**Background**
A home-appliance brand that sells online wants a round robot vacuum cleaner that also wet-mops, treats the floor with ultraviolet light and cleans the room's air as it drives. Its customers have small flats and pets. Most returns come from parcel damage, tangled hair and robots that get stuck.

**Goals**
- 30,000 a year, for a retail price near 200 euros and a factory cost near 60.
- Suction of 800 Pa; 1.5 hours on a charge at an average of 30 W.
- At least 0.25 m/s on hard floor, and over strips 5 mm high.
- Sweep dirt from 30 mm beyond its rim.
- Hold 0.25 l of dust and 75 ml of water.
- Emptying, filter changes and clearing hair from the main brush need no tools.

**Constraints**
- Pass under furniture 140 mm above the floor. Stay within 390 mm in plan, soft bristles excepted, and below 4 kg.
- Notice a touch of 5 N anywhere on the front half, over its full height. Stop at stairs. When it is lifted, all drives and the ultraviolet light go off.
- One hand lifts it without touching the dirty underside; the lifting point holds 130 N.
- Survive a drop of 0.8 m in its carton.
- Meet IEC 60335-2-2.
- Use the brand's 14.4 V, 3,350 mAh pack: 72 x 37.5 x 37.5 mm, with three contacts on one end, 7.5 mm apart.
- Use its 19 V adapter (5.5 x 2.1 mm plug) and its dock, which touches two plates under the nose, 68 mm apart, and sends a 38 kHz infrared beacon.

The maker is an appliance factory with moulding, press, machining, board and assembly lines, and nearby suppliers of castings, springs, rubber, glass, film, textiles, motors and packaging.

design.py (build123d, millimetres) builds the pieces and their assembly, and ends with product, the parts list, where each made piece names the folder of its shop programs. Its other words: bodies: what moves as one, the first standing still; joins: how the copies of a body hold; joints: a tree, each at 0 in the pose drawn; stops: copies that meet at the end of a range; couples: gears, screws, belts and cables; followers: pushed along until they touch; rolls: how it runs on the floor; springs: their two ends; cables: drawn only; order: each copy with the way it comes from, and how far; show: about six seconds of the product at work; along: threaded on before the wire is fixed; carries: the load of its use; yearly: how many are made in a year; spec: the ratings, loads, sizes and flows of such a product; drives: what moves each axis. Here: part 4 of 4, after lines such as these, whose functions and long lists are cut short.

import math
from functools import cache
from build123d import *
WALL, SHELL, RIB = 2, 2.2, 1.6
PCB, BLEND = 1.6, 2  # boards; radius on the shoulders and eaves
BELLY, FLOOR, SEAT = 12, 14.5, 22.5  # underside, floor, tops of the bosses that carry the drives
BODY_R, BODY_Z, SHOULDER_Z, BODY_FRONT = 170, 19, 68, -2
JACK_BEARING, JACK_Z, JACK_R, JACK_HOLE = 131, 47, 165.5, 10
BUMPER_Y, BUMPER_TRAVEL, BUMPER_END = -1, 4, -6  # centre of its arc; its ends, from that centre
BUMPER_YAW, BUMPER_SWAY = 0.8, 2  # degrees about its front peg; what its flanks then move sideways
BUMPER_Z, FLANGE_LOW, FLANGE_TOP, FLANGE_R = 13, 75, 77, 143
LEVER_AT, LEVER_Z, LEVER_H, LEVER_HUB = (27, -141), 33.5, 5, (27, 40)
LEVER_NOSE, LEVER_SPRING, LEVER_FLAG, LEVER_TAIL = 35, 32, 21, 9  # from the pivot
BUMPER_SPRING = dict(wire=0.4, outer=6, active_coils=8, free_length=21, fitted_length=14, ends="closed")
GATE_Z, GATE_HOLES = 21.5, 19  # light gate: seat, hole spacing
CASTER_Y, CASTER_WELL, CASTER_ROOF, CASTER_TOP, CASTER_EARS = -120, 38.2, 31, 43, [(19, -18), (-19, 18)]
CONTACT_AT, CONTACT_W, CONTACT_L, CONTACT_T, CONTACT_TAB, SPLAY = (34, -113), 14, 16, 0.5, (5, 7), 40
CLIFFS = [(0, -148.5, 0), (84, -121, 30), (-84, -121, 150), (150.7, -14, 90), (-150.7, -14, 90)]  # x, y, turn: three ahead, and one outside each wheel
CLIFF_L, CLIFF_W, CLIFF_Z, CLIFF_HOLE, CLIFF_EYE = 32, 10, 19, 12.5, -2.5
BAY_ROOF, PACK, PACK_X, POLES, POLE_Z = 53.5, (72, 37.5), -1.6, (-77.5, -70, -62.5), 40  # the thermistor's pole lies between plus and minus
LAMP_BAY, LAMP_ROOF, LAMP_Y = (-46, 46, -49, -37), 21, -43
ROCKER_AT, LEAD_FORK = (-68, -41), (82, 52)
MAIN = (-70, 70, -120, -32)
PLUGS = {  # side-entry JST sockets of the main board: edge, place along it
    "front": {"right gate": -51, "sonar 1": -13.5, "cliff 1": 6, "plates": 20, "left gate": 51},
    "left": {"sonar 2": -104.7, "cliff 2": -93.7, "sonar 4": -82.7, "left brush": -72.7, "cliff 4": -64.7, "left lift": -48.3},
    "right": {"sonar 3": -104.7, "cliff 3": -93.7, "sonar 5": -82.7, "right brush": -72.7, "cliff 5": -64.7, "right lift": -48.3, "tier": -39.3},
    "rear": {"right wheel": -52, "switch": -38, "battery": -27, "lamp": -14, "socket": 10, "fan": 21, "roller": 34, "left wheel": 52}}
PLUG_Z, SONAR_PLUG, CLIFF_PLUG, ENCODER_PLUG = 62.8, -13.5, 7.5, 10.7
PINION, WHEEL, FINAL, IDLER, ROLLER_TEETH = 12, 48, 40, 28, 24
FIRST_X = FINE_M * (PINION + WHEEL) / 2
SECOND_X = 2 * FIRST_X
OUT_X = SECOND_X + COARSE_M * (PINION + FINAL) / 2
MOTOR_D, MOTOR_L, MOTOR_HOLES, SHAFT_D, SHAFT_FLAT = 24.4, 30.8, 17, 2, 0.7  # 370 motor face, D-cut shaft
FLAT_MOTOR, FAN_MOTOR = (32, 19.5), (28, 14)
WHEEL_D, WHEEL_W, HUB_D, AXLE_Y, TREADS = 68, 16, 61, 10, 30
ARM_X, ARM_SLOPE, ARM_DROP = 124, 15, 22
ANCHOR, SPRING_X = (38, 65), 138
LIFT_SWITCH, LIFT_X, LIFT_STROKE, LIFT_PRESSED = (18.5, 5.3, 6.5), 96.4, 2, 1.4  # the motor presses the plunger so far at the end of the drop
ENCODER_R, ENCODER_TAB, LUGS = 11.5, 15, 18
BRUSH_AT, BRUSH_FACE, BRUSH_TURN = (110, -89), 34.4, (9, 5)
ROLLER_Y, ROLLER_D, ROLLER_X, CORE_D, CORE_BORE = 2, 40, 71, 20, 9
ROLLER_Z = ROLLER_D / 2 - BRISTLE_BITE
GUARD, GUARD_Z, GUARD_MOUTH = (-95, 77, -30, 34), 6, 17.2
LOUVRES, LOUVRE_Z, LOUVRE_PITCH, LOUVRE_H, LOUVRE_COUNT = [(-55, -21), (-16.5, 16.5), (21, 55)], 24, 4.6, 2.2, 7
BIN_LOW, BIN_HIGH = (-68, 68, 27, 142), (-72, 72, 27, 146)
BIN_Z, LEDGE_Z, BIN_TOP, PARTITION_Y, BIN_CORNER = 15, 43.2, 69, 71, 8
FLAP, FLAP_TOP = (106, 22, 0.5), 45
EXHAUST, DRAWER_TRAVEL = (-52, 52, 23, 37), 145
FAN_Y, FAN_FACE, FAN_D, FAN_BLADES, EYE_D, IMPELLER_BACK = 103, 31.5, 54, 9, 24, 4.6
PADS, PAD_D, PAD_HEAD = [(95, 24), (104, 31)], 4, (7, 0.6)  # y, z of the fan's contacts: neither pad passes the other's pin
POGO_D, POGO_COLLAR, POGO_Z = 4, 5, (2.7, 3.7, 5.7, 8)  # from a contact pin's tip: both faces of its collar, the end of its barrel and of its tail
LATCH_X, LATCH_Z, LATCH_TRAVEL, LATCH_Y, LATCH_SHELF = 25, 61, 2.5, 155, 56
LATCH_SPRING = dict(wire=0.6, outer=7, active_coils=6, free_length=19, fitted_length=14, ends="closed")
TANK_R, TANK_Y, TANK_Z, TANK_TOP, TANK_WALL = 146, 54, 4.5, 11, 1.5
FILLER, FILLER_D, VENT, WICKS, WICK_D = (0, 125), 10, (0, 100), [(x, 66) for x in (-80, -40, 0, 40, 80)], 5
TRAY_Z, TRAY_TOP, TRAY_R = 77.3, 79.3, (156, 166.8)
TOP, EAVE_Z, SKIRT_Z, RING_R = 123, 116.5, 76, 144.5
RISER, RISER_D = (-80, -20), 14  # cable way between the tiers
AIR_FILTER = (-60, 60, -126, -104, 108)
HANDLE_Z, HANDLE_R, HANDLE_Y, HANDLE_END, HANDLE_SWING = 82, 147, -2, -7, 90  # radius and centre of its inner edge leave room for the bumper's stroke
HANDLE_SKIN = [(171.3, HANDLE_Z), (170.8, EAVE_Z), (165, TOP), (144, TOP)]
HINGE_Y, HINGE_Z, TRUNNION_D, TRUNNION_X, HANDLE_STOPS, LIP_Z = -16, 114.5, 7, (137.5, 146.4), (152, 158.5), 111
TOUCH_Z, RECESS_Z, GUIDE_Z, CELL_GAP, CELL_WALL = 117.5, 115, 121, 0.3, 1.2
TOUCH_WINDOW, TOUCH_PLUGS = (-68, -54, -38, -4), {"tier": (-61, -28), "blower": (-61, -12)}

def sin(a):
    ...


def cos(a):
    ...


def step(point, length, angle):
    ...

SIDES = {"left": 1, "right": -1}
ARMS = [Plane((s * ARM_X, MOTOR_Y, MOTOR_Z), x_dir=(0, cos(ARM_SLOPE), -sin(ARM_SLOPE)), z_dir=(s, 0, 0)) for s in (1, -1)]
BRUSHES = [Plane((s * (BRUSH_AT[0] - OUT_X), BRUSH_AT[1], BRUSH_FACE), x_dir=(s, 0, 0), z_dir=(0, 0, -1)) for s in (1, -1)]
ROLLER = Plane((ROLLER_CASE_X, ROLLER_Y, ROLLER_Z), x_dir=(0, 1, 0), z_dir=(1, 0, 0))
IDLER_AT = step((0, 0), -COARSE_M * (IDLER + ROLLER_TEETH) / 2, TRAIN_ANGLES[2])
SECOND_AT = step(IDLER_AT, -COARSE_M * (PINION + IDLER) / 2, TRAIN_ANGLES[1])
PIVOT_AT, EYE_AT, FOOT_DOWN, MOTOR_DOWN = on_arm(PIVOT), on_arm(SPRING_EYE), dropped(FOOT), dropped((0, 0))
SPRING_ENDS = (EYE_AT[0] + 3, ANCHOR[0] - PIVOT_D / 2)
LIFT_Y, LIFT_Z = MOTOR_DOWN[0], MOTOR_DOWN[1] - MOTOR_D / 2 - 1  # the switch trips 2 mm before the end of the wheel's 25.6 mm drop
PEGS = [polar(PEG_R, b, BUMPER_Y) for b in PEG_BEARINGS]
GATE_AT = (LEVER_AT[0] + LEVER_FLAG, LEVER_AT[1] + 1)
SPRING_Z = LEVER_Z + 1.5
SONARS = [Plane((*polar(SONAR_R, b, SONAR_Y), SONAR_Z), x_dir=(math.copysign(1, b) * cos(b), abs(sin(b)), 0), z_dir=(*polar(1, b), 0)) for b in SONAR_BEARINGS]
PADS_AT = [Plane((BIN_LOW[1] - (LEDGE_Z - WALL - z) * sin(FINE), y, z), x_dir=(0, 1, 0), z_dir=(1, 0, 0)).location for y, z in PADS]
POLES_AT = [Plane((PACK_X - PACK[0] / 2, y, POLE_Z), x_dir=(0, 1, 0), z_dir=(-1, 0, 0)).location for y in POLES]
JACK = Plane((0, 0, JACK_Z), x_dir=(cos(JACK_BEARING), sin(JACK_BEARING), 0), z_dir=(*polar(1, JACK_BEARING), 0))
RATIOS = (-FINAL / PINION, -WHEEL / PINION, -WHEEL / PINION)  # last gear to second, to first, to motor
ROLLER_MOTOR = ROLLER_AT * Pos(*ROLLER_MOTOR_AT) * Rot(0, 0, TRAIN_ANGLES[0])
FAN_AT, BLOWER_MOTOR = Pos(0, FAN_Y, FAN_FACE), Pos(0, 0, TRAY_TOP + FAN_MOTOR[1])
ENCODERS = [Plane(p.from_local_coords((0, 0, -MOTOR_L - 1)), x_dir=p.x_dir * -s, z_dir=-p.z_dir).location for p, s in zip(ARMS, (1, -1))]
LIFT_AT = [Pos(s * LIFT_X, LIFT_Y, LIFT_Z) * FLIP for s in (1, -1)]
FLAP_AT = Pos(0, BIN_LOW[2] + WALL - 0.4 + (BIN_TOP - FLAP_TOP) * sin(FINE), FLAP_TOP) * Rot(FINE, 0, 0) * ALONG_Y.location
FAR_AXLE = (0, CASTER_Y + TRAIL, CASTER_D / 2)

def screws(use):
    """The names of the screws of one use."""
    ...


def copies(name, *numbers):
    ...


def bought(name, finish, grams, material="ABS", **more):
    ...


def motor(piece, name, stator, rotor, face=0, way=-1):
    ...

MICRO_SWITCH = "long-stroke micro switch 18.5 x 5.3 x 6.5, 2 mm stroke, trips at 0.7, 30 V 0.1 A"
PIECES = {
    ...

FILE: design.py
    **motor("Purifier motor", "brushless fan motor with driver, 14.4 V 1.5 W, 2500 rpm, 5 mNm", 24, 14, -FAN_MOTOR[1], 1),
    "Battery": bought("lithium-ion pack 4S 18650, 14.4 V 3350 mAh, with protection board, thermistor and three contact pads", "#2b62c9 plastic", 205),
    "Encoder magnet": bought("plastic-bonded encoder magnet disc 12 x 2, 12 poles, push-on bore", "black plastic", 1, "ferrite"),
    "Lift switch": bought(MICRO_SWITCH, "black plastic", 0.5), "Lift switch plunger": bought(MICRO_SWITCH, "red plastic", 0.05),
    "Light gate": bought("slotted light gate TCST2103, 5 V", "black plastic", 1), "Cliff sensor": bought("reflective infrared sensor TCRT5000, 5 V", "black plastic", 0.4),
    "Ultrasonic transducer": bought("ultrasonic transducer 40 kHz, 10 mm", "black plastic", 0.7), "Infrared receiver": bought("infrared receiver TSOP75338, 38 kHz, 3.3 V", "black plastic", 0.1),
    "UV lamp": bought("cold-cathode UV tube 5 x 80, 1 W, with rubber end caps", "#d8d0f2 plastic", 6, "glass"), "Lamp inverter": bought("potted lamp inverter 14.4 V 1.5 W", "black plastic", 9),
    "Fan contact pad": bought("barbed press-in contact 7 mm with solder tail, 3 A", "brass", 0.4, "brass"), "Contact pin": bought("spring-loaded ball contact pin 4 mm with collar, 1.3 mm stroke, 5 A", "brass", 0.5, "brass"),
    "Dust filter": bought("pleated fine filter with mesh face and foam edge, 136 x 71 x 11", "white fabric", 22, "felt"),
    "Air filter": bought("pleated filter with carbon layer, foam edge and pull tab, 122 x 30 x 22", "white fabric", 24, "felt"),
    "Bristle tuft": bought("nylon bristle tuft 3 x 39", "#101010 plastic", 0.25, "nylon bristle", flexible=True), "Bristle strip": bought("nylon strip brush 142 x 13", "#101010 plastic", 3.5, "nylon bristle", flexible=True),
    "Main switch": {"bought": "SWITCH rocker"}, "Charging socket": {"bought": "JACK 5.5x2.1"}, "Socket nut": {"bought": "ISO4035 M8x1"},
    "Bearing inner ring": {"bought": "BEARING 623"}, "Bearing outer ring": {"bought": "BEARING 623"}, "Washer": {"bought": "ISO7089 M3"},
    "Gear pin": {"bought": "ISO2338 2x14"},
    "Pivot pin": bought("stainless hinge pin 4 x 44 with flat head, knurled under the head", "steel", 4.5, "stainless steel"),

    **{name: bought(f"stainless hinge pin {size}, one end knurled", "steel", grams, "stainless steel") for name, size, grams in (("Roller pin", "3 x 14", 0.8), ("Caster pin", "3 x 20", 1.1))},
    "Case screw": {"bought": "TAPPING 2.9x9.5"}, "Long screw": {"bought": "TAPPING 2.9x13"}, "Small screw": {"bought": "TAPPING 2.2x6.5"},
    "Motor screw": {"bought": "ISO7045 M2.5x5"}}  # bought with a locking patch on the thread
PIECES["Perforated band"]["flexible"] = True
PIECES["Charging plate"]["set"] = True

X, Y, Z = (1, 0, 0), (0, 1, 0), (0, 0, 1)
bodies, joins, joints, stops, couples, followers, springs, drives, groups = {"frame": ["Chassis-1"]}, [], [], [], [], [], [], [], {}


def hinge(name, on, at, axis, parts, **more):
    bodies[name] = parts
    joints.append({"name": name, "type": "hinge", "on": on, "moves": name, "at": tuple(at), "axis": axis, **more})


def slide(name, on, at, axis, travel, parts, **more):
    bodies[name] = parts
    joints.append({"name": name, "type": "slide", "on": on, "moves": name, "at": tuple(at), "axis": axis, "range": [0, travel], **more})


def geared(output, gear, on, axis, stages):
    """Spur stages from a joint back to its motor: (name, a point of its axis, copies, ratio)."""
    for name, at, parts, ratio in stages:
        hinge(name, on, at, axis, parts)
        couples.append({"follows": name, "drive": output, "ratio": ratio, "between": [parts[0], gear]})
        output, gear = name, parts[0]


def drive(joint, piece, k, rated, peak, rpm):
    drives.append({"joint": joint, "by": [f"{piece} stator-{k}", f"{piece} rotor-{k}"], "rated": rated, "peak": peak, "speed": 6 * rpm, "brake": False})


def put(parts, way=None, travel=30, **more):
    return {"put": [parts] if isinstance(parts, str) else parts, **({"from": tuple(way), "travel": travel} if way else {}), **more}


def against(way):
    return tuple(-v for v in way)


def motor_steps(piece, k, use, pinion, way):
    return [put([f"{piece} stator-{k}", f"{piece} rotor-{k}"], against(way), 15), put(screws(use), way, 22), put(pinion, way, 18)]


def train_steps(k, way):
    return [put(copies("Gear pin", 2 * k - 1, 2 * k), way, 18), put(f"First gear-{k}", way, 18), put(f"Second gear-{k}", way, 18)]


def train(name, k, plane, rotor):
    return [(f"{name} second gear", plane.from_local_coords((SECOND_X, 0, 10)), [f"Second gear-{k}"], RATIOS[0]), (f"{name} first gear", plane.from_local_coords((FIRST_X, 0, 6)), [f"First gear-{k}"], RATIOS[1]),
            (f"{name} rotor", plane.origin, [f"Motor pinion-{k}", *rotor], RATIOS[2])]


# A hit on one side swings the bumper about its front peg and trips that side's gate alone; a hit ahead trips both.
bodies["bumper"] = ["Bumper-1", "Perforated band-1"]
joints.append({"name": "bumper", "type": "turn-slide", "on": "frame", "moves": "bumper", "at": (*PEGS[0], FLANGE_LOW + 1), "axis": Y, "about": Z,
               "range": {"slide": [0, BUMPER_TRAVEL], "turn": [-BUMPER_YAW, BUMPER_YAW]}, "after": {"bumper.slide": BUMPER_TRAVEL / 2}})
stops += [{"joint": "bumper.slide", "at": at, "between": ["Bumper-1", "Body shell-1"]} for at in (0, BUMPER_TRAVEL)]
joins.append(["Perforated band-1", "Bumper-1", "glue"])

for k, (side, s) in enumerate(SIDES.items(), 1):
    Side, arm, brush, out = side.title(), ARMS[k - 1], BRUSHES[k - 1], (s, 0, 0)
    case, cover, lever = f"{Side} wheel arm-1", f"{Side} wheel cover-1", f"{Side} bumper lever-1"
    bushes, tufts = copies("Axle bush", 2 * k - 1, 2 * k), copies("Bristle tuft", *range(4 * k - 3, 4 * k + 1))
    # Wheel module
    hinge(f"{side} arm", "frame", (s * ARM_X, *PIVOT_AT), X, [case, f"{Side} arm lid-1", f"Wheel motor stator-{k}", f"Encoder board-{k}", *bushes, *copies("Gear pin", 2 * k - 1, 2 * k), *screws(f"{side} arm"), *screws(f"{side} motor")], range=[-ARM_DROP, 0], lifted=True)
    hinge(f"{side} wheel", f"{side} arm", (s * (ARM_X - 1 - WHEEL_W / 2), AXLE_Y, WHEEL_D / 2), X, [f"Wheel-{k}", f"Tyre-{k}", f"Wheel axle-{k}", f"Wheel gear-{k}"])
    geared(f"{side} wheel", f"Wheel gear-{k}", f"{side} arm", X, train(f"{side} wheel", k, arm, [f"Wheel motor rotor-{k}", f"Encoder magnet-{k}"]))
    drive(f"{side} wheel", "Wheel motor", k, 0.1, 0.4, 80)
    slide(f"{side} lift switch", "frame", LIFT_AT[k - 1].position, against(Z), LIFT_STROKE, [f"Lift switch plunger-{k}"])
    followers.append({"joint": f"{side} lift switch", "between": [f"Lift switch plunger-{k}", f"Wheel motor stator-{k}"], "toward": -1})
    stops += [{"joint": f"{side} arm", "at": 0, "between": [case, cover]}, {"joint": f"{side} arm", "at": -ARM_DROP, "between": [case, "Chassis-1"]}]
    springs.append({"copy": f"Wheel spring-{k}", "from": [f"{side} arm", (s * SPRING_X, SPRING_ENDS[0], ANCHOR[1])], "to": ["frame", (s * SPRING_X, SPRING_ENDS[1], ANCHOR[1])]})
    joins += [*[[b, case, "press"] for b in bushes], [f"Wheel gear-{k}", f"Wheel axle-{k}", "press"], [f"Wheel-{k}", f"Wheel axle-{k}", "press"], [f"Tyre-{k}", f"Wheel-{k}", "overmould"],
              [f"Motor pinion-{k}", f"Wheel motor rotor-{k}", "press"], [f"Encoder magnet-{k}", f"Wheel motor rotor-{k}", "press"], [f"Encoder board-{k}", f"Wheel motor stator-{k}", "solder"],
              *[[pin, cover, "press"] for pin in copies("Pivot pin", k, k + 2)], [f"Lift switch-{k}", "Chassis-1", "snap"]]
    groups[f"{side} axle"] = [put(f"Wheel axle-{k}"), put(f"Wheel gear-{k}", out, 10)]
    groups[f"{side} tyre"] = [put(f"Wheel-{k}"), put(f"Tyre-{k}", against(out), 20)]
    groups[f"{side} drive"] = [put(case), put(bushes[0], against(out), 10), put(bushes[1], out, 15), *motor_steps("Wheel motor", k, f"{side} motor", f"Motor pinion-{k}", out), *train_steps(k, out), put(f"@{side} axle", out, 36),
                               put(f"{Side} arm lid-1", out, 10), put(screws(f"{side} arm"), out, 10), put(f"Encoder board-{k}", against(out), 10), put(f"Encoder magnet-{k}", against(out), 6), put(f"@{side} tyre", against(out), 45)]
    groups[f"{side} module"] = [put(cover), put(f"@{side} drive", against(Z), 55), put(copies("Pivot pin", k, k + 2), against(out), 48), put(f"Wheel spring-{k}", Z, 15)]
    # Side brush
    hinge(f"{side} brush", "frame", (s * BRUSH_AT[0], BRUSH_AT[1], BELLY), Z, [f"Side brush hub-{k}", f"Brush gear-{k}", *tufts, *screws(f"{side} hub")])
    geared(f"{side} brush", f"Brush gear-{k}", "frame", Z, train(f"{side} brush", k + 2, brush, [f"Brush motor rotor-{k}"]))
    drive(f"{side} brush", "Brush motor", k, 0.03, 0.12, 150)
    joins += [[f"Motor pinion-{k + 2}", f"Brush motor rotor-{k}", "press"], [f"Felt ring-{k}", f"{Side} brush lid-1", "glue"], *[[t, f"Side brush hub-{k}", "glue"] for t in tufts]]
    groups[f"{side} brush drive"] = [put(f"Brush gear case-{k}"), *motor_steps("Brush motor", k, f"{side} brush motor", f"Motor pinion-{k + 2}", against(Z)), *train_steps(k + 2, against(Z)), put(f"Brush gear-{k}", against(Z), 15),
                                     put(f"{Side} brush lid-1", against(Z), 22), put(screws(f"{side} brush lid"), against(Z), 10)]
    groups[f"{side} side brush"] = [put(f"Side brush hub-{k}"), *[put(t, (cos(90 * i - BRUSH_TURN[k - 1]), sin(90 * i - BRUSH_TURN[k - 1]), 0), 10) for i, t in enumerate(tufts)]]
    # Bumper lever
    spring_x = s * (LEVER_AT[0] + LEVER_SPRING)
    hinge(f"{side} lever", "frame", (s * LEVER_AT[0], LEVER_AT[1], LEVER_Z), (0, 0, s), [lever], range=[0, 7.5])
    followers.append({"joint": f"{side} lever", "between": [lever, "Bumper-1"], "toward": -1})
    springs.append({"copy": f"Bumper spring-{k}", "from": [f"{side} lever", (spring_x, LEVER_AT[1] + 1.5, SPRING_Z)], "to": ["frame", (spring_x, LEVER_AT[1] + 1.5 + BUMPER_SPRING["fitted_length"], SPRING_Z)]})
    joins.append([f"Charging plate-{k}", "Chassis-1", "stake"])

CLIFF_COPIES = range(1, len(CLIFFS) + 1)
WICK_COPIES = copies("Wick", *range(1, len(WICKS) + 1))
STRIPS = [*copies("Roller blade", 1, 2), *copies("Bristle strip", 1, 2)]
hinge("roller", "frame", (0, ROLLER_Y, ROLLER_Z), X, ["Roller core-1", *STRIPS, "Roller drive cap-1", "Roller idle cap-1", "Roller pin-1", "Bearing inner ring-1", "Roller gear-1"])
geared("roller", "Roller gear-1", "frame", X, [
    ("roller idler", ROLLER.from_local_coords((*IDLER_AT, 12)), ["Idler gear-1"], -ROLLER_TEETH / IDLER), ("roller second gear", ROLLER.from_local_coords((*SECOND_AT, 10)), ["Second gear-5"], -IDLER / PINION),
    ("roller rotor", ROLLER_MOTOR.position, ["Roller pinion-1", "Roller motor rotor-1"], -WHEEL / PINION)])
drive("roller", "Roller motor", 1, 0.04, 0.15, 1100)

hinge("caster swivel", "frame", (0, CASTER_Y, CASTER_ROOF), Z, ["Caster fork-1", "Caster stem-1", "Caster pin-1"])
hinge("caster roller", "caster swivel", FAR_AXLE, X, ["Caster roller-1"])

slide("drawer", "frame", (0, FAN_Y, BIN_Z), Y, DRAWER_TRAVEL, ["Dust bin-1", "Bin lid-1", "Rear panel-1", "Latch spring-1", "Fan seal-1", "Fan cover-1", "Fan scroll-1", "Suction motor stator-1", "Dust filter-1", *copies("Fan contact pad", 1, 2),
      *screws("fan"), *screws("scroll"), *screws("fan motor")], comes_out=True, after={"latch": LATCH_TRAVEL}, holds_by=["Drawer latch-1", "Body shell-1"])
slide("latch", "drawer", (0, LATCH_Y, LATCH_Z), against(Z), LATCH_TRAVEL, ["Drawer latch-1"])
springs.append({"copy": "Latch spring-1", "from": ["drawer", (0, LATCH_Y, LATCH_SHELF)], "to": ["latch", (0, LATCH_Y, LATCH_SHELF + LATCH_SPRING["fitted_length"])]})
stops += [{"joint": "drawer", "at": 0, "between": ["Dust bin-1", "Chassis-1"]}, *[{"joint": "latch", "at": at, "between": ["Drawer latch-1", "Rear panel-1"]} for at in (0, LATCH_TRAVEL)]]
hinge("dust flap", "drawer", FLAP_AT.position + (0, FLAP[2] / 2, 0), X, ["Dust flap-1"], range=[0, 60], flexes="Dust flap-1", holds_by="load")  # it curls below its glued edge
hinge("suction fan", "drawer", FAN_AT.position, Z, ["Suction impeller-1", "Suction motor rotor-1"])
drive("suction fan", "Suction motor", 1, 0.008, 0.02, 14000)
hinge("purifier fan", "frame", BLOWER_MOTOR.position, Z, ["Purifier impeller-1", "Purifier motor rotor-1"])
drive("purifier fan", "Purifier motor", 1, 0.005, 0.012, 2500)
# Folded, the handle is the upper part of the bumper: its forked ribs straddle the horns, and its trunnions go with it along their slots. Raised, it pulls on the slots' roofs.
hinge("handle", "bumper", (0, HINGE_Y, HINGE_Z), against(X), ["Handle-1"], range=[0, HANDLE_SWING], holds_by="hand")  # its own weight keeps it folded
stops += [{"joint": "handle", "at": at, "between": ["Handle-1", stop]} for at, stop in ((0, "Purifier tray-1"), (HANDLE_SWING, "Upper shell-1"))]
slide("air filter", "frame", (0, AIR_FILTER[3], TRAY_TOP), against(Y), 55, ["Air filter-1"], comes_out=True, after={"handle": HANDLE_SWING}, holds_by=["Air filter-1", "Purifier hood-1"])
stops.append({"joint": "air filter", "at": 0, "between": ["Air filter-1", "Purifier tray-1"]})

joins += [
    ["Roller bush-1", "Roller gear case-1", "press"], ["Axle bush-5", "Roller gear lid-1", "press"], ["Felt ring-3", "Roller gear case-1", "glue"],
    ["Roller pinion-1", "Roller motor rotor-1", "press"], ["Roller drive cap-1", "Roller core-1", "press"], ["Roller idle cap-1", "Roller core-1", "press"], ["Roller pin-1", "Roller idle cap-1", "press"],
    ["Bearing inner ring-1", "Roller pin-1", "press"], ["Bearing outer ring-1", "Bearing block-1", "press"], ["Roller guard-1", "Chassis-1", "snap"], ["Squeegee-1", "Roller guard-1", "glue"], ["Mouth seal-1", "Roller housing-1", "glue"],
    ["Caster stem-1", "Caster fork-1", "press"], ["Caster pin-1", "Caster fork-1", "press"], ["Battery pad-1", "Battery door-1", "glue"], ["Lamp inverter-1", "Chassis-1", "glue"], ["Main switch-1", "Chassis-1", "snap"],
    ["Tank floor-1", "Water tank-1", "weld"], ["Rear panel-1", "Dust bin-1", "weld"],  # ultrasonic welds, drawn after their energy directors have melted
    ["Tank plug-1", "Water tank-1", "press"], *[[wick, "Tank floor-1", "press"] for wick in WICK_COPIES],
    ["Mop cloth-1", "Tank floor-1", "glue"], ["Water tank-1", "Chassis-1", "snap"],  # the mop hangs on hook tape
    *[[f"Ultrasonic transducer-{k + 1}", f"Sonar board-{k // 2 + 1}", "solder"] for k in range(10)], *[[f"Cliff sensor-{k}", f"Cliff board-{k}", "solder"] for k in CLIFF_COPIES],
    *[[f"Infrared receiver-{k}", f"Sonar board-{k}", "solder"] for k in range(1, 6)],
    ["Bin lid-1", "Dust bin-1", "snap"], ["Dust flap-1", "Dust bin-1", "glue"], ["Fan seal-1", "Dust bin-1", "glue"], ["Suction impeller-1", "Suction motor rotor-1", "glue"],
    *[[pad, "Dust bin-1", "press"] for pad in copies("Fan contact pad", 1, 2)], *[[pin, "Chassis-1", "glue"] for pin in copies("Contact pin", 1, 2, 3, 4, 5)],
    ["Purifier impeller-1", "Purifier motor rotor-1", "glue"], ["Infrared receiver-6", "Touch board-1", "solder"],
    ["Light ring-1", "Touch board-1", "glue"], ["Diffuser-1", "Light guide-1", "glue"], ["Light mask-1", "Upper shell-1", "glue"], ["Top plate-1", "Light mask-1", "glue"], ["Centre disc-1", "Top plate-1", "glue"]]

DOWN, OUTWARD = against(Z), tuple(JACK.z_dir)
groups.update({
    "roller lid": [put("Roller gear lid-1"), put("Axle bush-5", against(X), 8)],
    "roller drive": [put("Roller gear case-1"), put("Roller bush-1", against(X), 8), *motor_steps("Roller motor", 1, "roller motor", "Roller pinion-1", X), put(copies("Gear pin", 9, 10), X, 18), put("Second gear-5", X, 18), put("Idler gear-1", X, 10), put("Roller gear-1", X, 30),
                     put("@roller lid", X, 10), put(screws("roller lid"), X, 10), put("Felt ring-3", against(X), 10)],
    "roller unit": [put("Roller housing-1"), put("@roller drive", X, 35)],
    "bearing": [put("Bearing block-1"), put(["Bearing inner ring-1", "Bearing outer ring-1"], X, 8)],
    "brush roller": [put("Roller core-1"), put(STRIPS, X, 145), put("Roller drive cap-1", X, 10), put("Roller idle cap-1", against(X), 10), put("Roller pin-1", against(X), 16), put("@bearing", against(X), 8)],
    "caster": [put("Caster fork-1"), put("Caster roller-1", DOWN, 20), put("Caster pin-1", X, 25), put("Caster socket-1", Z, 25), put("Caster stem-1", Z, 25)],
    **{f"cliff {k}": [put(f"Cliff board-{k}"), put(f"Cliff sensor-{k}", DOWN, 10)] for k in CLIFF_COPIES},
    **{f"sonar {k}": [put(f"Sonar board-{k}"), put(f"Infrared receiver-{k}", on.z_dir, 10), put(copies("Ultrasonic transducer", 2 * k - 1, 2 * k), on.z_dir, 10)] for k, on in enumerate(SONARS, 1)},
    "socket": [put("Charging socket-1"), put("Socket nut-1", against(OUTWARD), 14)],
    "front": [put("Bumper-1"), put("Perforated band-1", against(Y), 170)],
    "touch": [put("Touch board-1"), put("Infrared receiver-6", Z, 10), put("Light ring-1", Z, 10)],
    "plate": [put("Top plate-1"), put(["Light mask-1", "Centre disc-1"], DOWN, 5)],
    "tier": [put("Upper shell-1"), put("Handle-1", path=[(0, 0, -7.7), (0, -4.6, 0), (0, 0, -45)])],
    "purifier": [put("Purifier tray-1"), put(["Purifier motor stator-1", "Purifier motor rotor-1"], Z, 35), put(screws("blower motor"), DOWN, 8), put("Purifier hood-1", Z, 35), put(screws("hood"), Z, 15), put("Purifier impeller-1", Z, 16),
                 put("Air filter-1", against(Y), 55), put("@tier", Z, 50), put(screws("tier"), DOWN, 45), put("@touch", Z, 10), put(screws("touch"), Z, 12), put("Light guide-1", Z, 8), put("Diffuser-1", Z, 6), put("@plate", Z, 6)],
    "top": [put("Body shell-1"), put("@front", Z, 70), put("@purifier", Z, 10), put(screws("tray"), DOWN, 70)],
    "fan": [put("Fan scroll-1"), put(["Suction motor stator-1", "Suction motor rotor-1"], DOWN, 14), put(screws("fan motor"), Z, 18), put("Suction impeller-1", Z, 14), put("Fan cover-1", Z, 10), put(screws("scroll"), Z, 25)],
    "sprung latch": [put("Drawer latch-1"), put("Latch spring-1", DOWN, 16)],
    "panel": [put("Rear panel-1"), put("@sprung latch", against(Y), 25)],
    "dust drawer": [put("Dust bin-1"), put(copies("Fan contact pad", 1, 2), X, 6), put("Dust flap-1", path=[(0, 1, 0), (0, 0, 50)]), put("@panel", Y, 20), put("Fan seal-1", Z, 30), put("@fan", Z, 55), put(screws("fan"), Z, 35), put("Dust filter-1", Z, 25), put("Bin lid-1", Z, 20)],
    "guard": [put("Roller guard-1"), put("Squeegee-1", DOWN, 5)],
    "door": [put("Battery door-1"), put("Battery pad-1", Z, 14)],
    "mop": [put("Water tank-1"), put("Tank floor-1", DOWN, 5), put(WICK_COPIES, DOWN, 5), put("Tank plug-1", Z, 12), put("Mop cloth-1", DOWN, 5)]})
STEPS = [
    put("Chassis-1"), put(copies("Charging plate", 1, 2), DOWN, 12), put("Main switch-1", DOWN, 20), put("UV lamp-1", DOWN, 12), put("Lamp guard-1", DOWN, 5), put(screws("lamp"), DOWN, 10),
    put("Lamp inverter-1", Z, 45), put("@socket", Z, 20), put(copies("Contact pin", 1, 2), Z, 20), put(copies("Contact pin", 3, 4, 5), X, 12), *[put(f"@cliff {k}", Z, 50) for k in CLIFF_COPIES], put(screws("cliffs"), Z, 50),
    *[put([f"Lift switch-{k}", f"Lift switch plunger-{k}"], Z, 20) for k in (1, 2)],
    put(copies("Light gate", 1, 2), Z, 45), put(screws("gates"), Z, 50), put(["Left bumper lever-1", "Right bumper lever-1"], Z, 40), put(copies("Washer", 1, 2), Z, 25), put(screws("levers"), Z, 35), put(copies("Bumper spring", 1, 2), Z, 35),
    put("@left brush drive", Z, 60), put("@right brush drive", Z, 60), put(screws("brush cases"), Z, 50), put("@roller unit", Z, 70), put(screws("housing") + screws("roller case"), Z, 60),
    put("Mouth seal-1", Y, 6), put("@left module", Z, 70), put("@right module", Z, 70), put(screws("covers"), Z, 60),
    *[put(f"@sonar {k}", Z, 45) for k in range(1, 6)], put("Main board-1", Z, 20), put(screws("main"), Z, 25), put("@dust drawer", Y, DRAWER_TRAVEL), put("@top", Z, 70), put(screws("shell"), DOWN, 75),
    put("@caster", DOWN, 40), put(screws("caster"), DOWN, 10), put("Battery-1", DOWN, 50), put("@door", DOWN, 20), put(screws("door"), DOWN, 20), put("@brush roller", path=[(-5.6, 0, 0), (0, 0, -45)]), put("@guard", DOWN, 22),
    put(copies("Felt ring", 1, 2), DOWN, 14), put("@left side brush", DOWN, 14), put("@right side brush", DOWN, 14), put(screws("left hub") + screws("right hub"), DOWN, 14), put("@mop", DOWN, 25)]


def wire(d, points, colour, body="frame"):
    """One core along straight runs, bent to four diameters at each corner."""
    ways = [(b - a).normalized() for a, b in zip(points, points[1:])]
    through = [(points[0], ways[0])]
    for corner, before, after in zip(points[1:], ways, ways[1:]):
        back = 4 * d * math.tan(math.radians(before.get_angle(after)) / 2)
        through += [(corner - before * back, before), (corner + after * back, after)]
    through.append((points[-1], ways[-1]))
    kept = [stop for k, stop in enumerate(through) if k == 0 or (stop[0] - through[k - 1][0]).length > 0.8]
    return {"d": d, "finish": f"{colour} plastic", "through": [[body, tuple(at), tuple(way)] for at, way in kept]}


def lead(cores, d, corners, body="frame", terminals=()):
    """Cores laid up round one path. terminals: where they start, if they part there."""
    points, free, wires = [Vector(p) for p in corners], [Vector(p) for p in terminals], []
    ways = [(b - a).normalized() for a, b in zip(points, points[1:])]
    side = (ways[-1].cross(Vector(Z)) if abs(ways[-1].Z) < 0.9 else Vector(Y)).normalized() * (d / 2 + 0.02) / sin(180 / cores)
    for k in range(cores):
        off = side.rotate(Axis((0, 0, 0), ways[-1]), 360 * k / cores)
        path = [points[-1] + off]
        for corner, before, after in list(zip(points[1:], ways, ways[1:]))[::-1]:
            mitre = off - after * (off.dot(before + after) / after.dot(before + after))
            path, off = [corner + mitre, *path], mitre - before * mitre.dot(before)
        free.sort(key=lambda at: (at - points[0] - off).length)
        start = free.pop(0) if free else points[0] + off
        wires.append(wire(d, [start, *path], COLOURS[k], body))
    return wires


def plug(name, reach, z=PLUG_Z):
    """The last run of a cable: from `reach` in front of its socket on the main board into the socket's mouth."""
    for edge, (x, y) in {"front": (0, -1), "rear": (0, 1), "left": (1, 0), "right": (-1, 0)}.items():
        if name in PLUGS[edge]:
            mouth = (MAIN[x > 0], PLUGS[edge][name]) if x else (PLUGS[edge][name], MAIN[2 + (y > 0)])
            ahead = (mouth[0] + x * reach, mouth[1] + y * reach)
            end = (mouth[0], mouth[1] - 1.5) if name == "socket" else mouth  # the XA housing is deeper than the others
            return ([(*ahead, z)] if z != PLUG_Z else []) + [(*ahead, PLUG_Z), (*end, PLUG_Z)]


def sonar_start(k, reach):
    return [SONARS[k - 1].from_local_coords((SONAR_PLUG, 0, -z)) for z in (7, 7 + reach)]


def cliff_start(k, top):
    x, y, turn = CLIFFS[k - 1]
    return [(*step((x, y), CLIFF_PLUG, turn), z) for z in (CLIFF_Z + PCB + 7, top)]


def touch_end(name, z):
    return [(*TOUCH_PLUGS[name], z), (*TOUCH_PLUGS[name], TOUCH_Z - 7)]


def past_the_bin(name, z):
    return [(82, 32, z), (73, 19, z), (PLUGS["rear"][name] + 6, 14, z), *plug(name, 20)]


# Supply rails
#   VBAT 14.4 V, 2.6 A at the full load of 37 W, 4 A for a start: the pack's three pads (plus, thermistor, minus), spring pins, XH-3, a slow 3 A fuse, and the main switch (XH-2), which cuts every drive.
#   VIN 19 V, 0.5 A: charging socket (XA-2, which takes no motor's lead) or charging plates (XH-2), through a diode each to a CN3704 charger. It runs from VIN alone and feeds the pack ahead of the main switch:
#     a trickle wakes a flat pack, its shunt holds 0.5 A, it ends at 16.8 V within 1 %, and the pack's thermistor stops it when hot or cold. Off the dock it sleeps.
#   5 V, 0.5 A: TPS5430 from VBAT. 3.3 V, 0.35 A: AMS1117 from 5 V, for controller, Wi-Fi and sensors. The touch board makes its own 3.3 V with an AP63203 step-down converter.
#   EMIT 3.3 V, 0.2 A at a tenth of the time: an AO3401A pulses the lamps of cliff sensors and light gates, so that daylight is subtracted; at rest they are off.
# Drivers and inputs, on the main board
#   Wheel motors, 0.6 A peak: a DRV8870 bridge each; motor and two Hall channels share one six-way lead. No brakes.
#   Brush motors 0.3 A, roller motor 1.6 A, suction motor 2 A, lamp 0.1 A (all peak): an AO3400A low-side switch each, two-way leads. The 12 V motors are pulsed down to that voltage.
#   Roller and side brushes each have a shunt, by which the controller finds a jam and stops that motor.
#   The suction motor's lead ends at spring pins, which touch pads on the drawer. The controller reads the lift switches, and stops every drive and the lamp when a wheel hangs free.
#   Five sonar boards (five-way: each also has a receiver, which gives the bearing of the dock's beacon), five cliff boards and two light gates (three-way) go to the controller's pins.
#   Upper tier (four-way: VBAT, ground, serial line): the touch board reads keys and remote control, and switches the purifier motor, 0.3 A peak.
# The boards are drawn bare, and each lead ends at the mouth of its socket without its plug
COLOURS, POWER, SMALL_POWER, SIGNAL = ("red", "black", "white", "yellow", "blue", "green"), 1.4, 1.1, 0.9  # 22, 26 and 30 AWG
TAB_TOP, LUG_TOP, PLATE_TAB = FLOOR + 3, BRUSH_FACE + FLAT_MOTOR[1] + 1, CONTACT_AT[0] - CONTACT_W / 2 - 2
LIFT_LUG = LIFT_Z - LIFT_SWITCH[2] - 2
PADS_Y, PADS_Z = (sum(pair) / 2 for pair in zip(*PADS))
tails = lambda z, places=PADS_AT: [(at * Pos(0, 0, z)).position for at in places]
cables = [
    *lead(3, POWER, [(-46, POLES[1], POLE_Z), (-56, -64, 44.5), (-48, -48, 44.5), (PLUGS["rear"]["battery"], -36, 44.5), *plug("battery", 16, 44.5)], terminals=tails(POGO_Z[3], POLES_AT)),
    *lead(2, POWER, [(*ROCKER_AT, BELLY + 17), (*ROCKER_AT, 45), *plug("switch", 12, 45)], terminals=[(ROCKER_AT[0], ROCKER_AT[1] + y, BELLY + 17) for y in (-3.5, 3.5)]),
    *lead(2, SMALL_POWER, [JACK.from_local_coords((0, 0, JACK_R - z)) for z in (13.3, 30)] + [(82, 60, 69.5), *past_the_bin("socket", 69.5)]),
    *lead(2, POWER, [(BIN_LOW[1] + POGO_Z[3], PADS_Y, PADS_Z), (90, PADS_Y, PADS_Z), (86, PADS_Y, 50), (82, 60, 66.3), *past_the_bin("fan", 66.3)], terminals=tails(POGO_Z[3])),
    *lead(2, POWER, [(BIN_LOW[1] - 4, PADS_Y, PADS_Z), (52, PADS_Y - 8, 25), (25, FAN_Y, 24), (FAN_MOTOR[0] / 2, FAN_Y, 24)], "drawer", tails(-4)),
    *lead(2, POWER, [ROLLER_MOTOR.position + (-MOTOR_L - 1, 0, 0), (PLUGS["rear"]["roller"], *tuple(ROLLER_MOTOR.position)[1:]), *plug("roller", 10)], terminals=[(ROLLER_MOTOR * Pos(x, 0, -MOTOR_L - 3.4)).position for x in (-LUGS / 2, LUGS / 2)]),
    *lead(2, SMALL_POWER, [(PLUGS["rear"]["lamp"], LAMP_Y, LAMP_ROOF + WALL + 9), (PLUGS["rear"]["lamp"], LAMP_Y, 48), *plug("lamp", 10, 48)]),
    *[wire(POWER, [Vector(s * x, LAMP_Y, z) for x, z in ((22, 29), (LAMP_BAY[1] - 5, 29), (LAMP_BAY[1] - 5, LAMP_ROOF))], "white") for s in (1, -1)],
    wire(SMALL_POWER, [Vector(p) + (k > 1) * Vector(1.25, 0, 0) for k, p in enumerate([(PLATE_TAB, CONTACT_AT[1], TAB_TOP), (PLATE_TAB, CONTACT_AT[1], 50), *plug("plates", 13, 50)])], COLOURS[0]),
    wire(SMALL_POWER, [Vector(p) - (k > 1) * Vector(1.25, 0, 0) for k, p in enumerate([(-PLATE_TAB, CONTACT_AT[1], TAB_TOP), (-PLATE_TAB, CONTACT_AT[1], 52), (12, CONTACT_AT[1], 52), *plug("plates", 9, 52)])], COLOURS[1]),
    *lead(4, SMALL_POWER, [*plug("tier", 11)[::-1], (-72, -24, 66), (-56, 16, 66), (-88, 16, 64), (-88, -2, 63), (*RISER, 63), (*RISER, 101), *touch_end("tier", 101)]),  # with a loop, so that the top can be lifted and unplugged
    *lead(2, SMALL_POWER, [(-7, TOUCH_PLUGS["blower"][1], 81.3), (-100, TOUCH_PLUGS["blower"][1], 81.3), (-100, TOUCH_PLUGS["blower"][1], 102), *touch_end("blower", 102)]),
    *lead(5, SIGNAL, [*sonar_start(1, 8), *plug("sonar 1", 8)]),
    *lead(3, SIGNAL, [*cliff_start(1, 36), (PLUGS["front"]["cliff 1"], -138, 46), *plug("cliff 1", 10)])]
for k, (side, s) in enumerate(SIDES.items(), 1):
    gate_x, lugs = s * GATE_AT[0], [(s * (BRUSH_AT[0] - OUT_X + 13.8), BRUSH_AT[1] + y, LUG_TOP) for y in (-3, 3)]
    wheel = lead(6, SMALL_POWER, plug(f"{side} wheel", 12)[::-1] + [(s * 64, -20, 58)])
    for i, core in enumerate(wheel):  # the loop that is left takes up the arm's swing
        core["through"].append([f"{side} arm", tuple((ENCODERS[k - 1] * Pos(2 * i - 5, ENCODER_PLUG, PCB + 4.3)).position), (s, 0, 0)])
    cables += [
        *wheel,
        *lead(2, SIGNAL, [(s * LIFT_X, LIFT_Y - 2.5, LIFT_LUG), (s * 83, LIFT_Y - 2.5, LIFT_LUG), *plug(f"{side} lift", 8, LIFT_LUG)], terminals=[(s * LIFT_X, LIFT_Y + y, LIFT_LUG) for y in (-5, 0)]),
        *lead(2, SMALL_POWER, [(s * 72.2, BRUSH_AT[1], LUG_TOP), (s * 84, BRUSH_AT[1], LUG_TOP), (s * 84, -79, LUG_TOP), *plug(f"{side} brush", 14)], terminals=lugs),
        *lead(5, SIGNAL, [*sonar_start(k + 1, 8), (s * 83, -112, 53), *plug(f"sonar {k + 1}", 13)]),
        *lead(5, SIGNAL, [*sonar_start(k + 3, 6), (s * 112, -74, 48), *plug(f"sonar {k + 3}", 24)]),
        *lead(3, SIGNAL, [*cliff_start(k + 1, 48), *plug(f"cliff {k + 1}", 21)]),
        *lead(3, SIGNAL, [*cliff_start(k + 3, PLUG_Z), (s * 149.5, -52, PLUG_Z), (s * 142.5, -67.5, PLUG_Z), (s * 100, -67.5, PLUG_Z), *plug(f"cliff {k + 3}", 20)]),
        *lead(3, SIGNAL, [(gate_x, GATE_AT[1], GATE_Z), (gate_x, GATE_AT[1], 16.8), *plug(f"{side} gate", 10, 16.8)])]

product = {
    "name": "Round robot vacuum cleaner with air purifier", "yearly": 30000, "pieces": PIECES, "bodies": bodies, "joins": joins, "joints": joints, "stops": stops,
    "couples": couples, "followers": followers, "springs": springs, "drives": drives, "cables": cables,
    "carries": [{"on": ["Dust bin-1"], "newtons": 1.5}, {"on": ["Tank floor-1"], "newtons": 1}],
    "rolls": {"along": against(Y), "wheels": [["left wheel", "Tyre-1"], ["right wheel", "Tyre-2"], ["caster roller", "Caster roller-1"]]},
    "order": [*({"group": name, "steps": steps} for name, steps in groups.items()), *STEPS],
    "show": [{"move": {"dust flap": 50}, "seconds": 0.2}, {"move": {"roll": 400, "left brush": -1440, "right brush": 1440, "roller": 2880, "suction fan": 5400, "purifier fan": 3600}, "seconds": 2.5, "steady": True},
             {"move": {"bumper.slide": BUMPER_TRAVEL / 2, "roll": 402}, "seconds": 0.15}, {"move": {"bumper.turn": BUMPER_YAW}, "seconds": 0.15},
             {"move": {"bumper.turn": 0, "bumper.slide": BUMPER_TRAVEL, "roll": 404}, "seconds": 0.2},
             {"move": {"bumper.slide": 0, "roll": 250, "caster swivel": 180, "left brush": -2160, "right brush": 2160, "roller": 4320, "suction fan": 8100, "purifier fan": 5400}, "seconds": 1.2},
             {"move": {"dust flap": 0, "handle": HANDLE_SWING, "latch": LATCH_TRAVEL}, "seconds": 0.8}, {"move": {"drawer": 110}, "seconds": 0.8}, {"move": {"drawer": 0, "handle": 0}, "seconds": 0.8}, {"move": {"latch": 0}, "seconds": 0.2}],
    "spec": {"size": [None, None, 125], "grams": 3300, "volts": 14.4, "watts": 30, "run_hours": 1.5,
             "loads": [{"on": "Handle-1", "newtons": 130, "way": against(Y), "at": (0, -HANDLE_SKIN[2][0], TOP - 2)}],  # four times the weight; it pulls upward on the raised bow
             "flows": [{"of": "air", "bar": 0.008, "in": (0, ROLLER_Y + 15, GUARD_Z + 1), "out": (0, BODY_R - 1, LOUVRE_Z + LOUVRE_PITCH), "open": {"dust flap": 50}, "bore": 2},  # 800 Pa below the room
                       {"of": "water", "bar": 0, "in": (*FILLER, TANK_Z + 1), "out": (*WICKS[2], TANK_Z + 2.5), "bore": 1}]}}  # ends over a wick, through which it seeps into the cloth
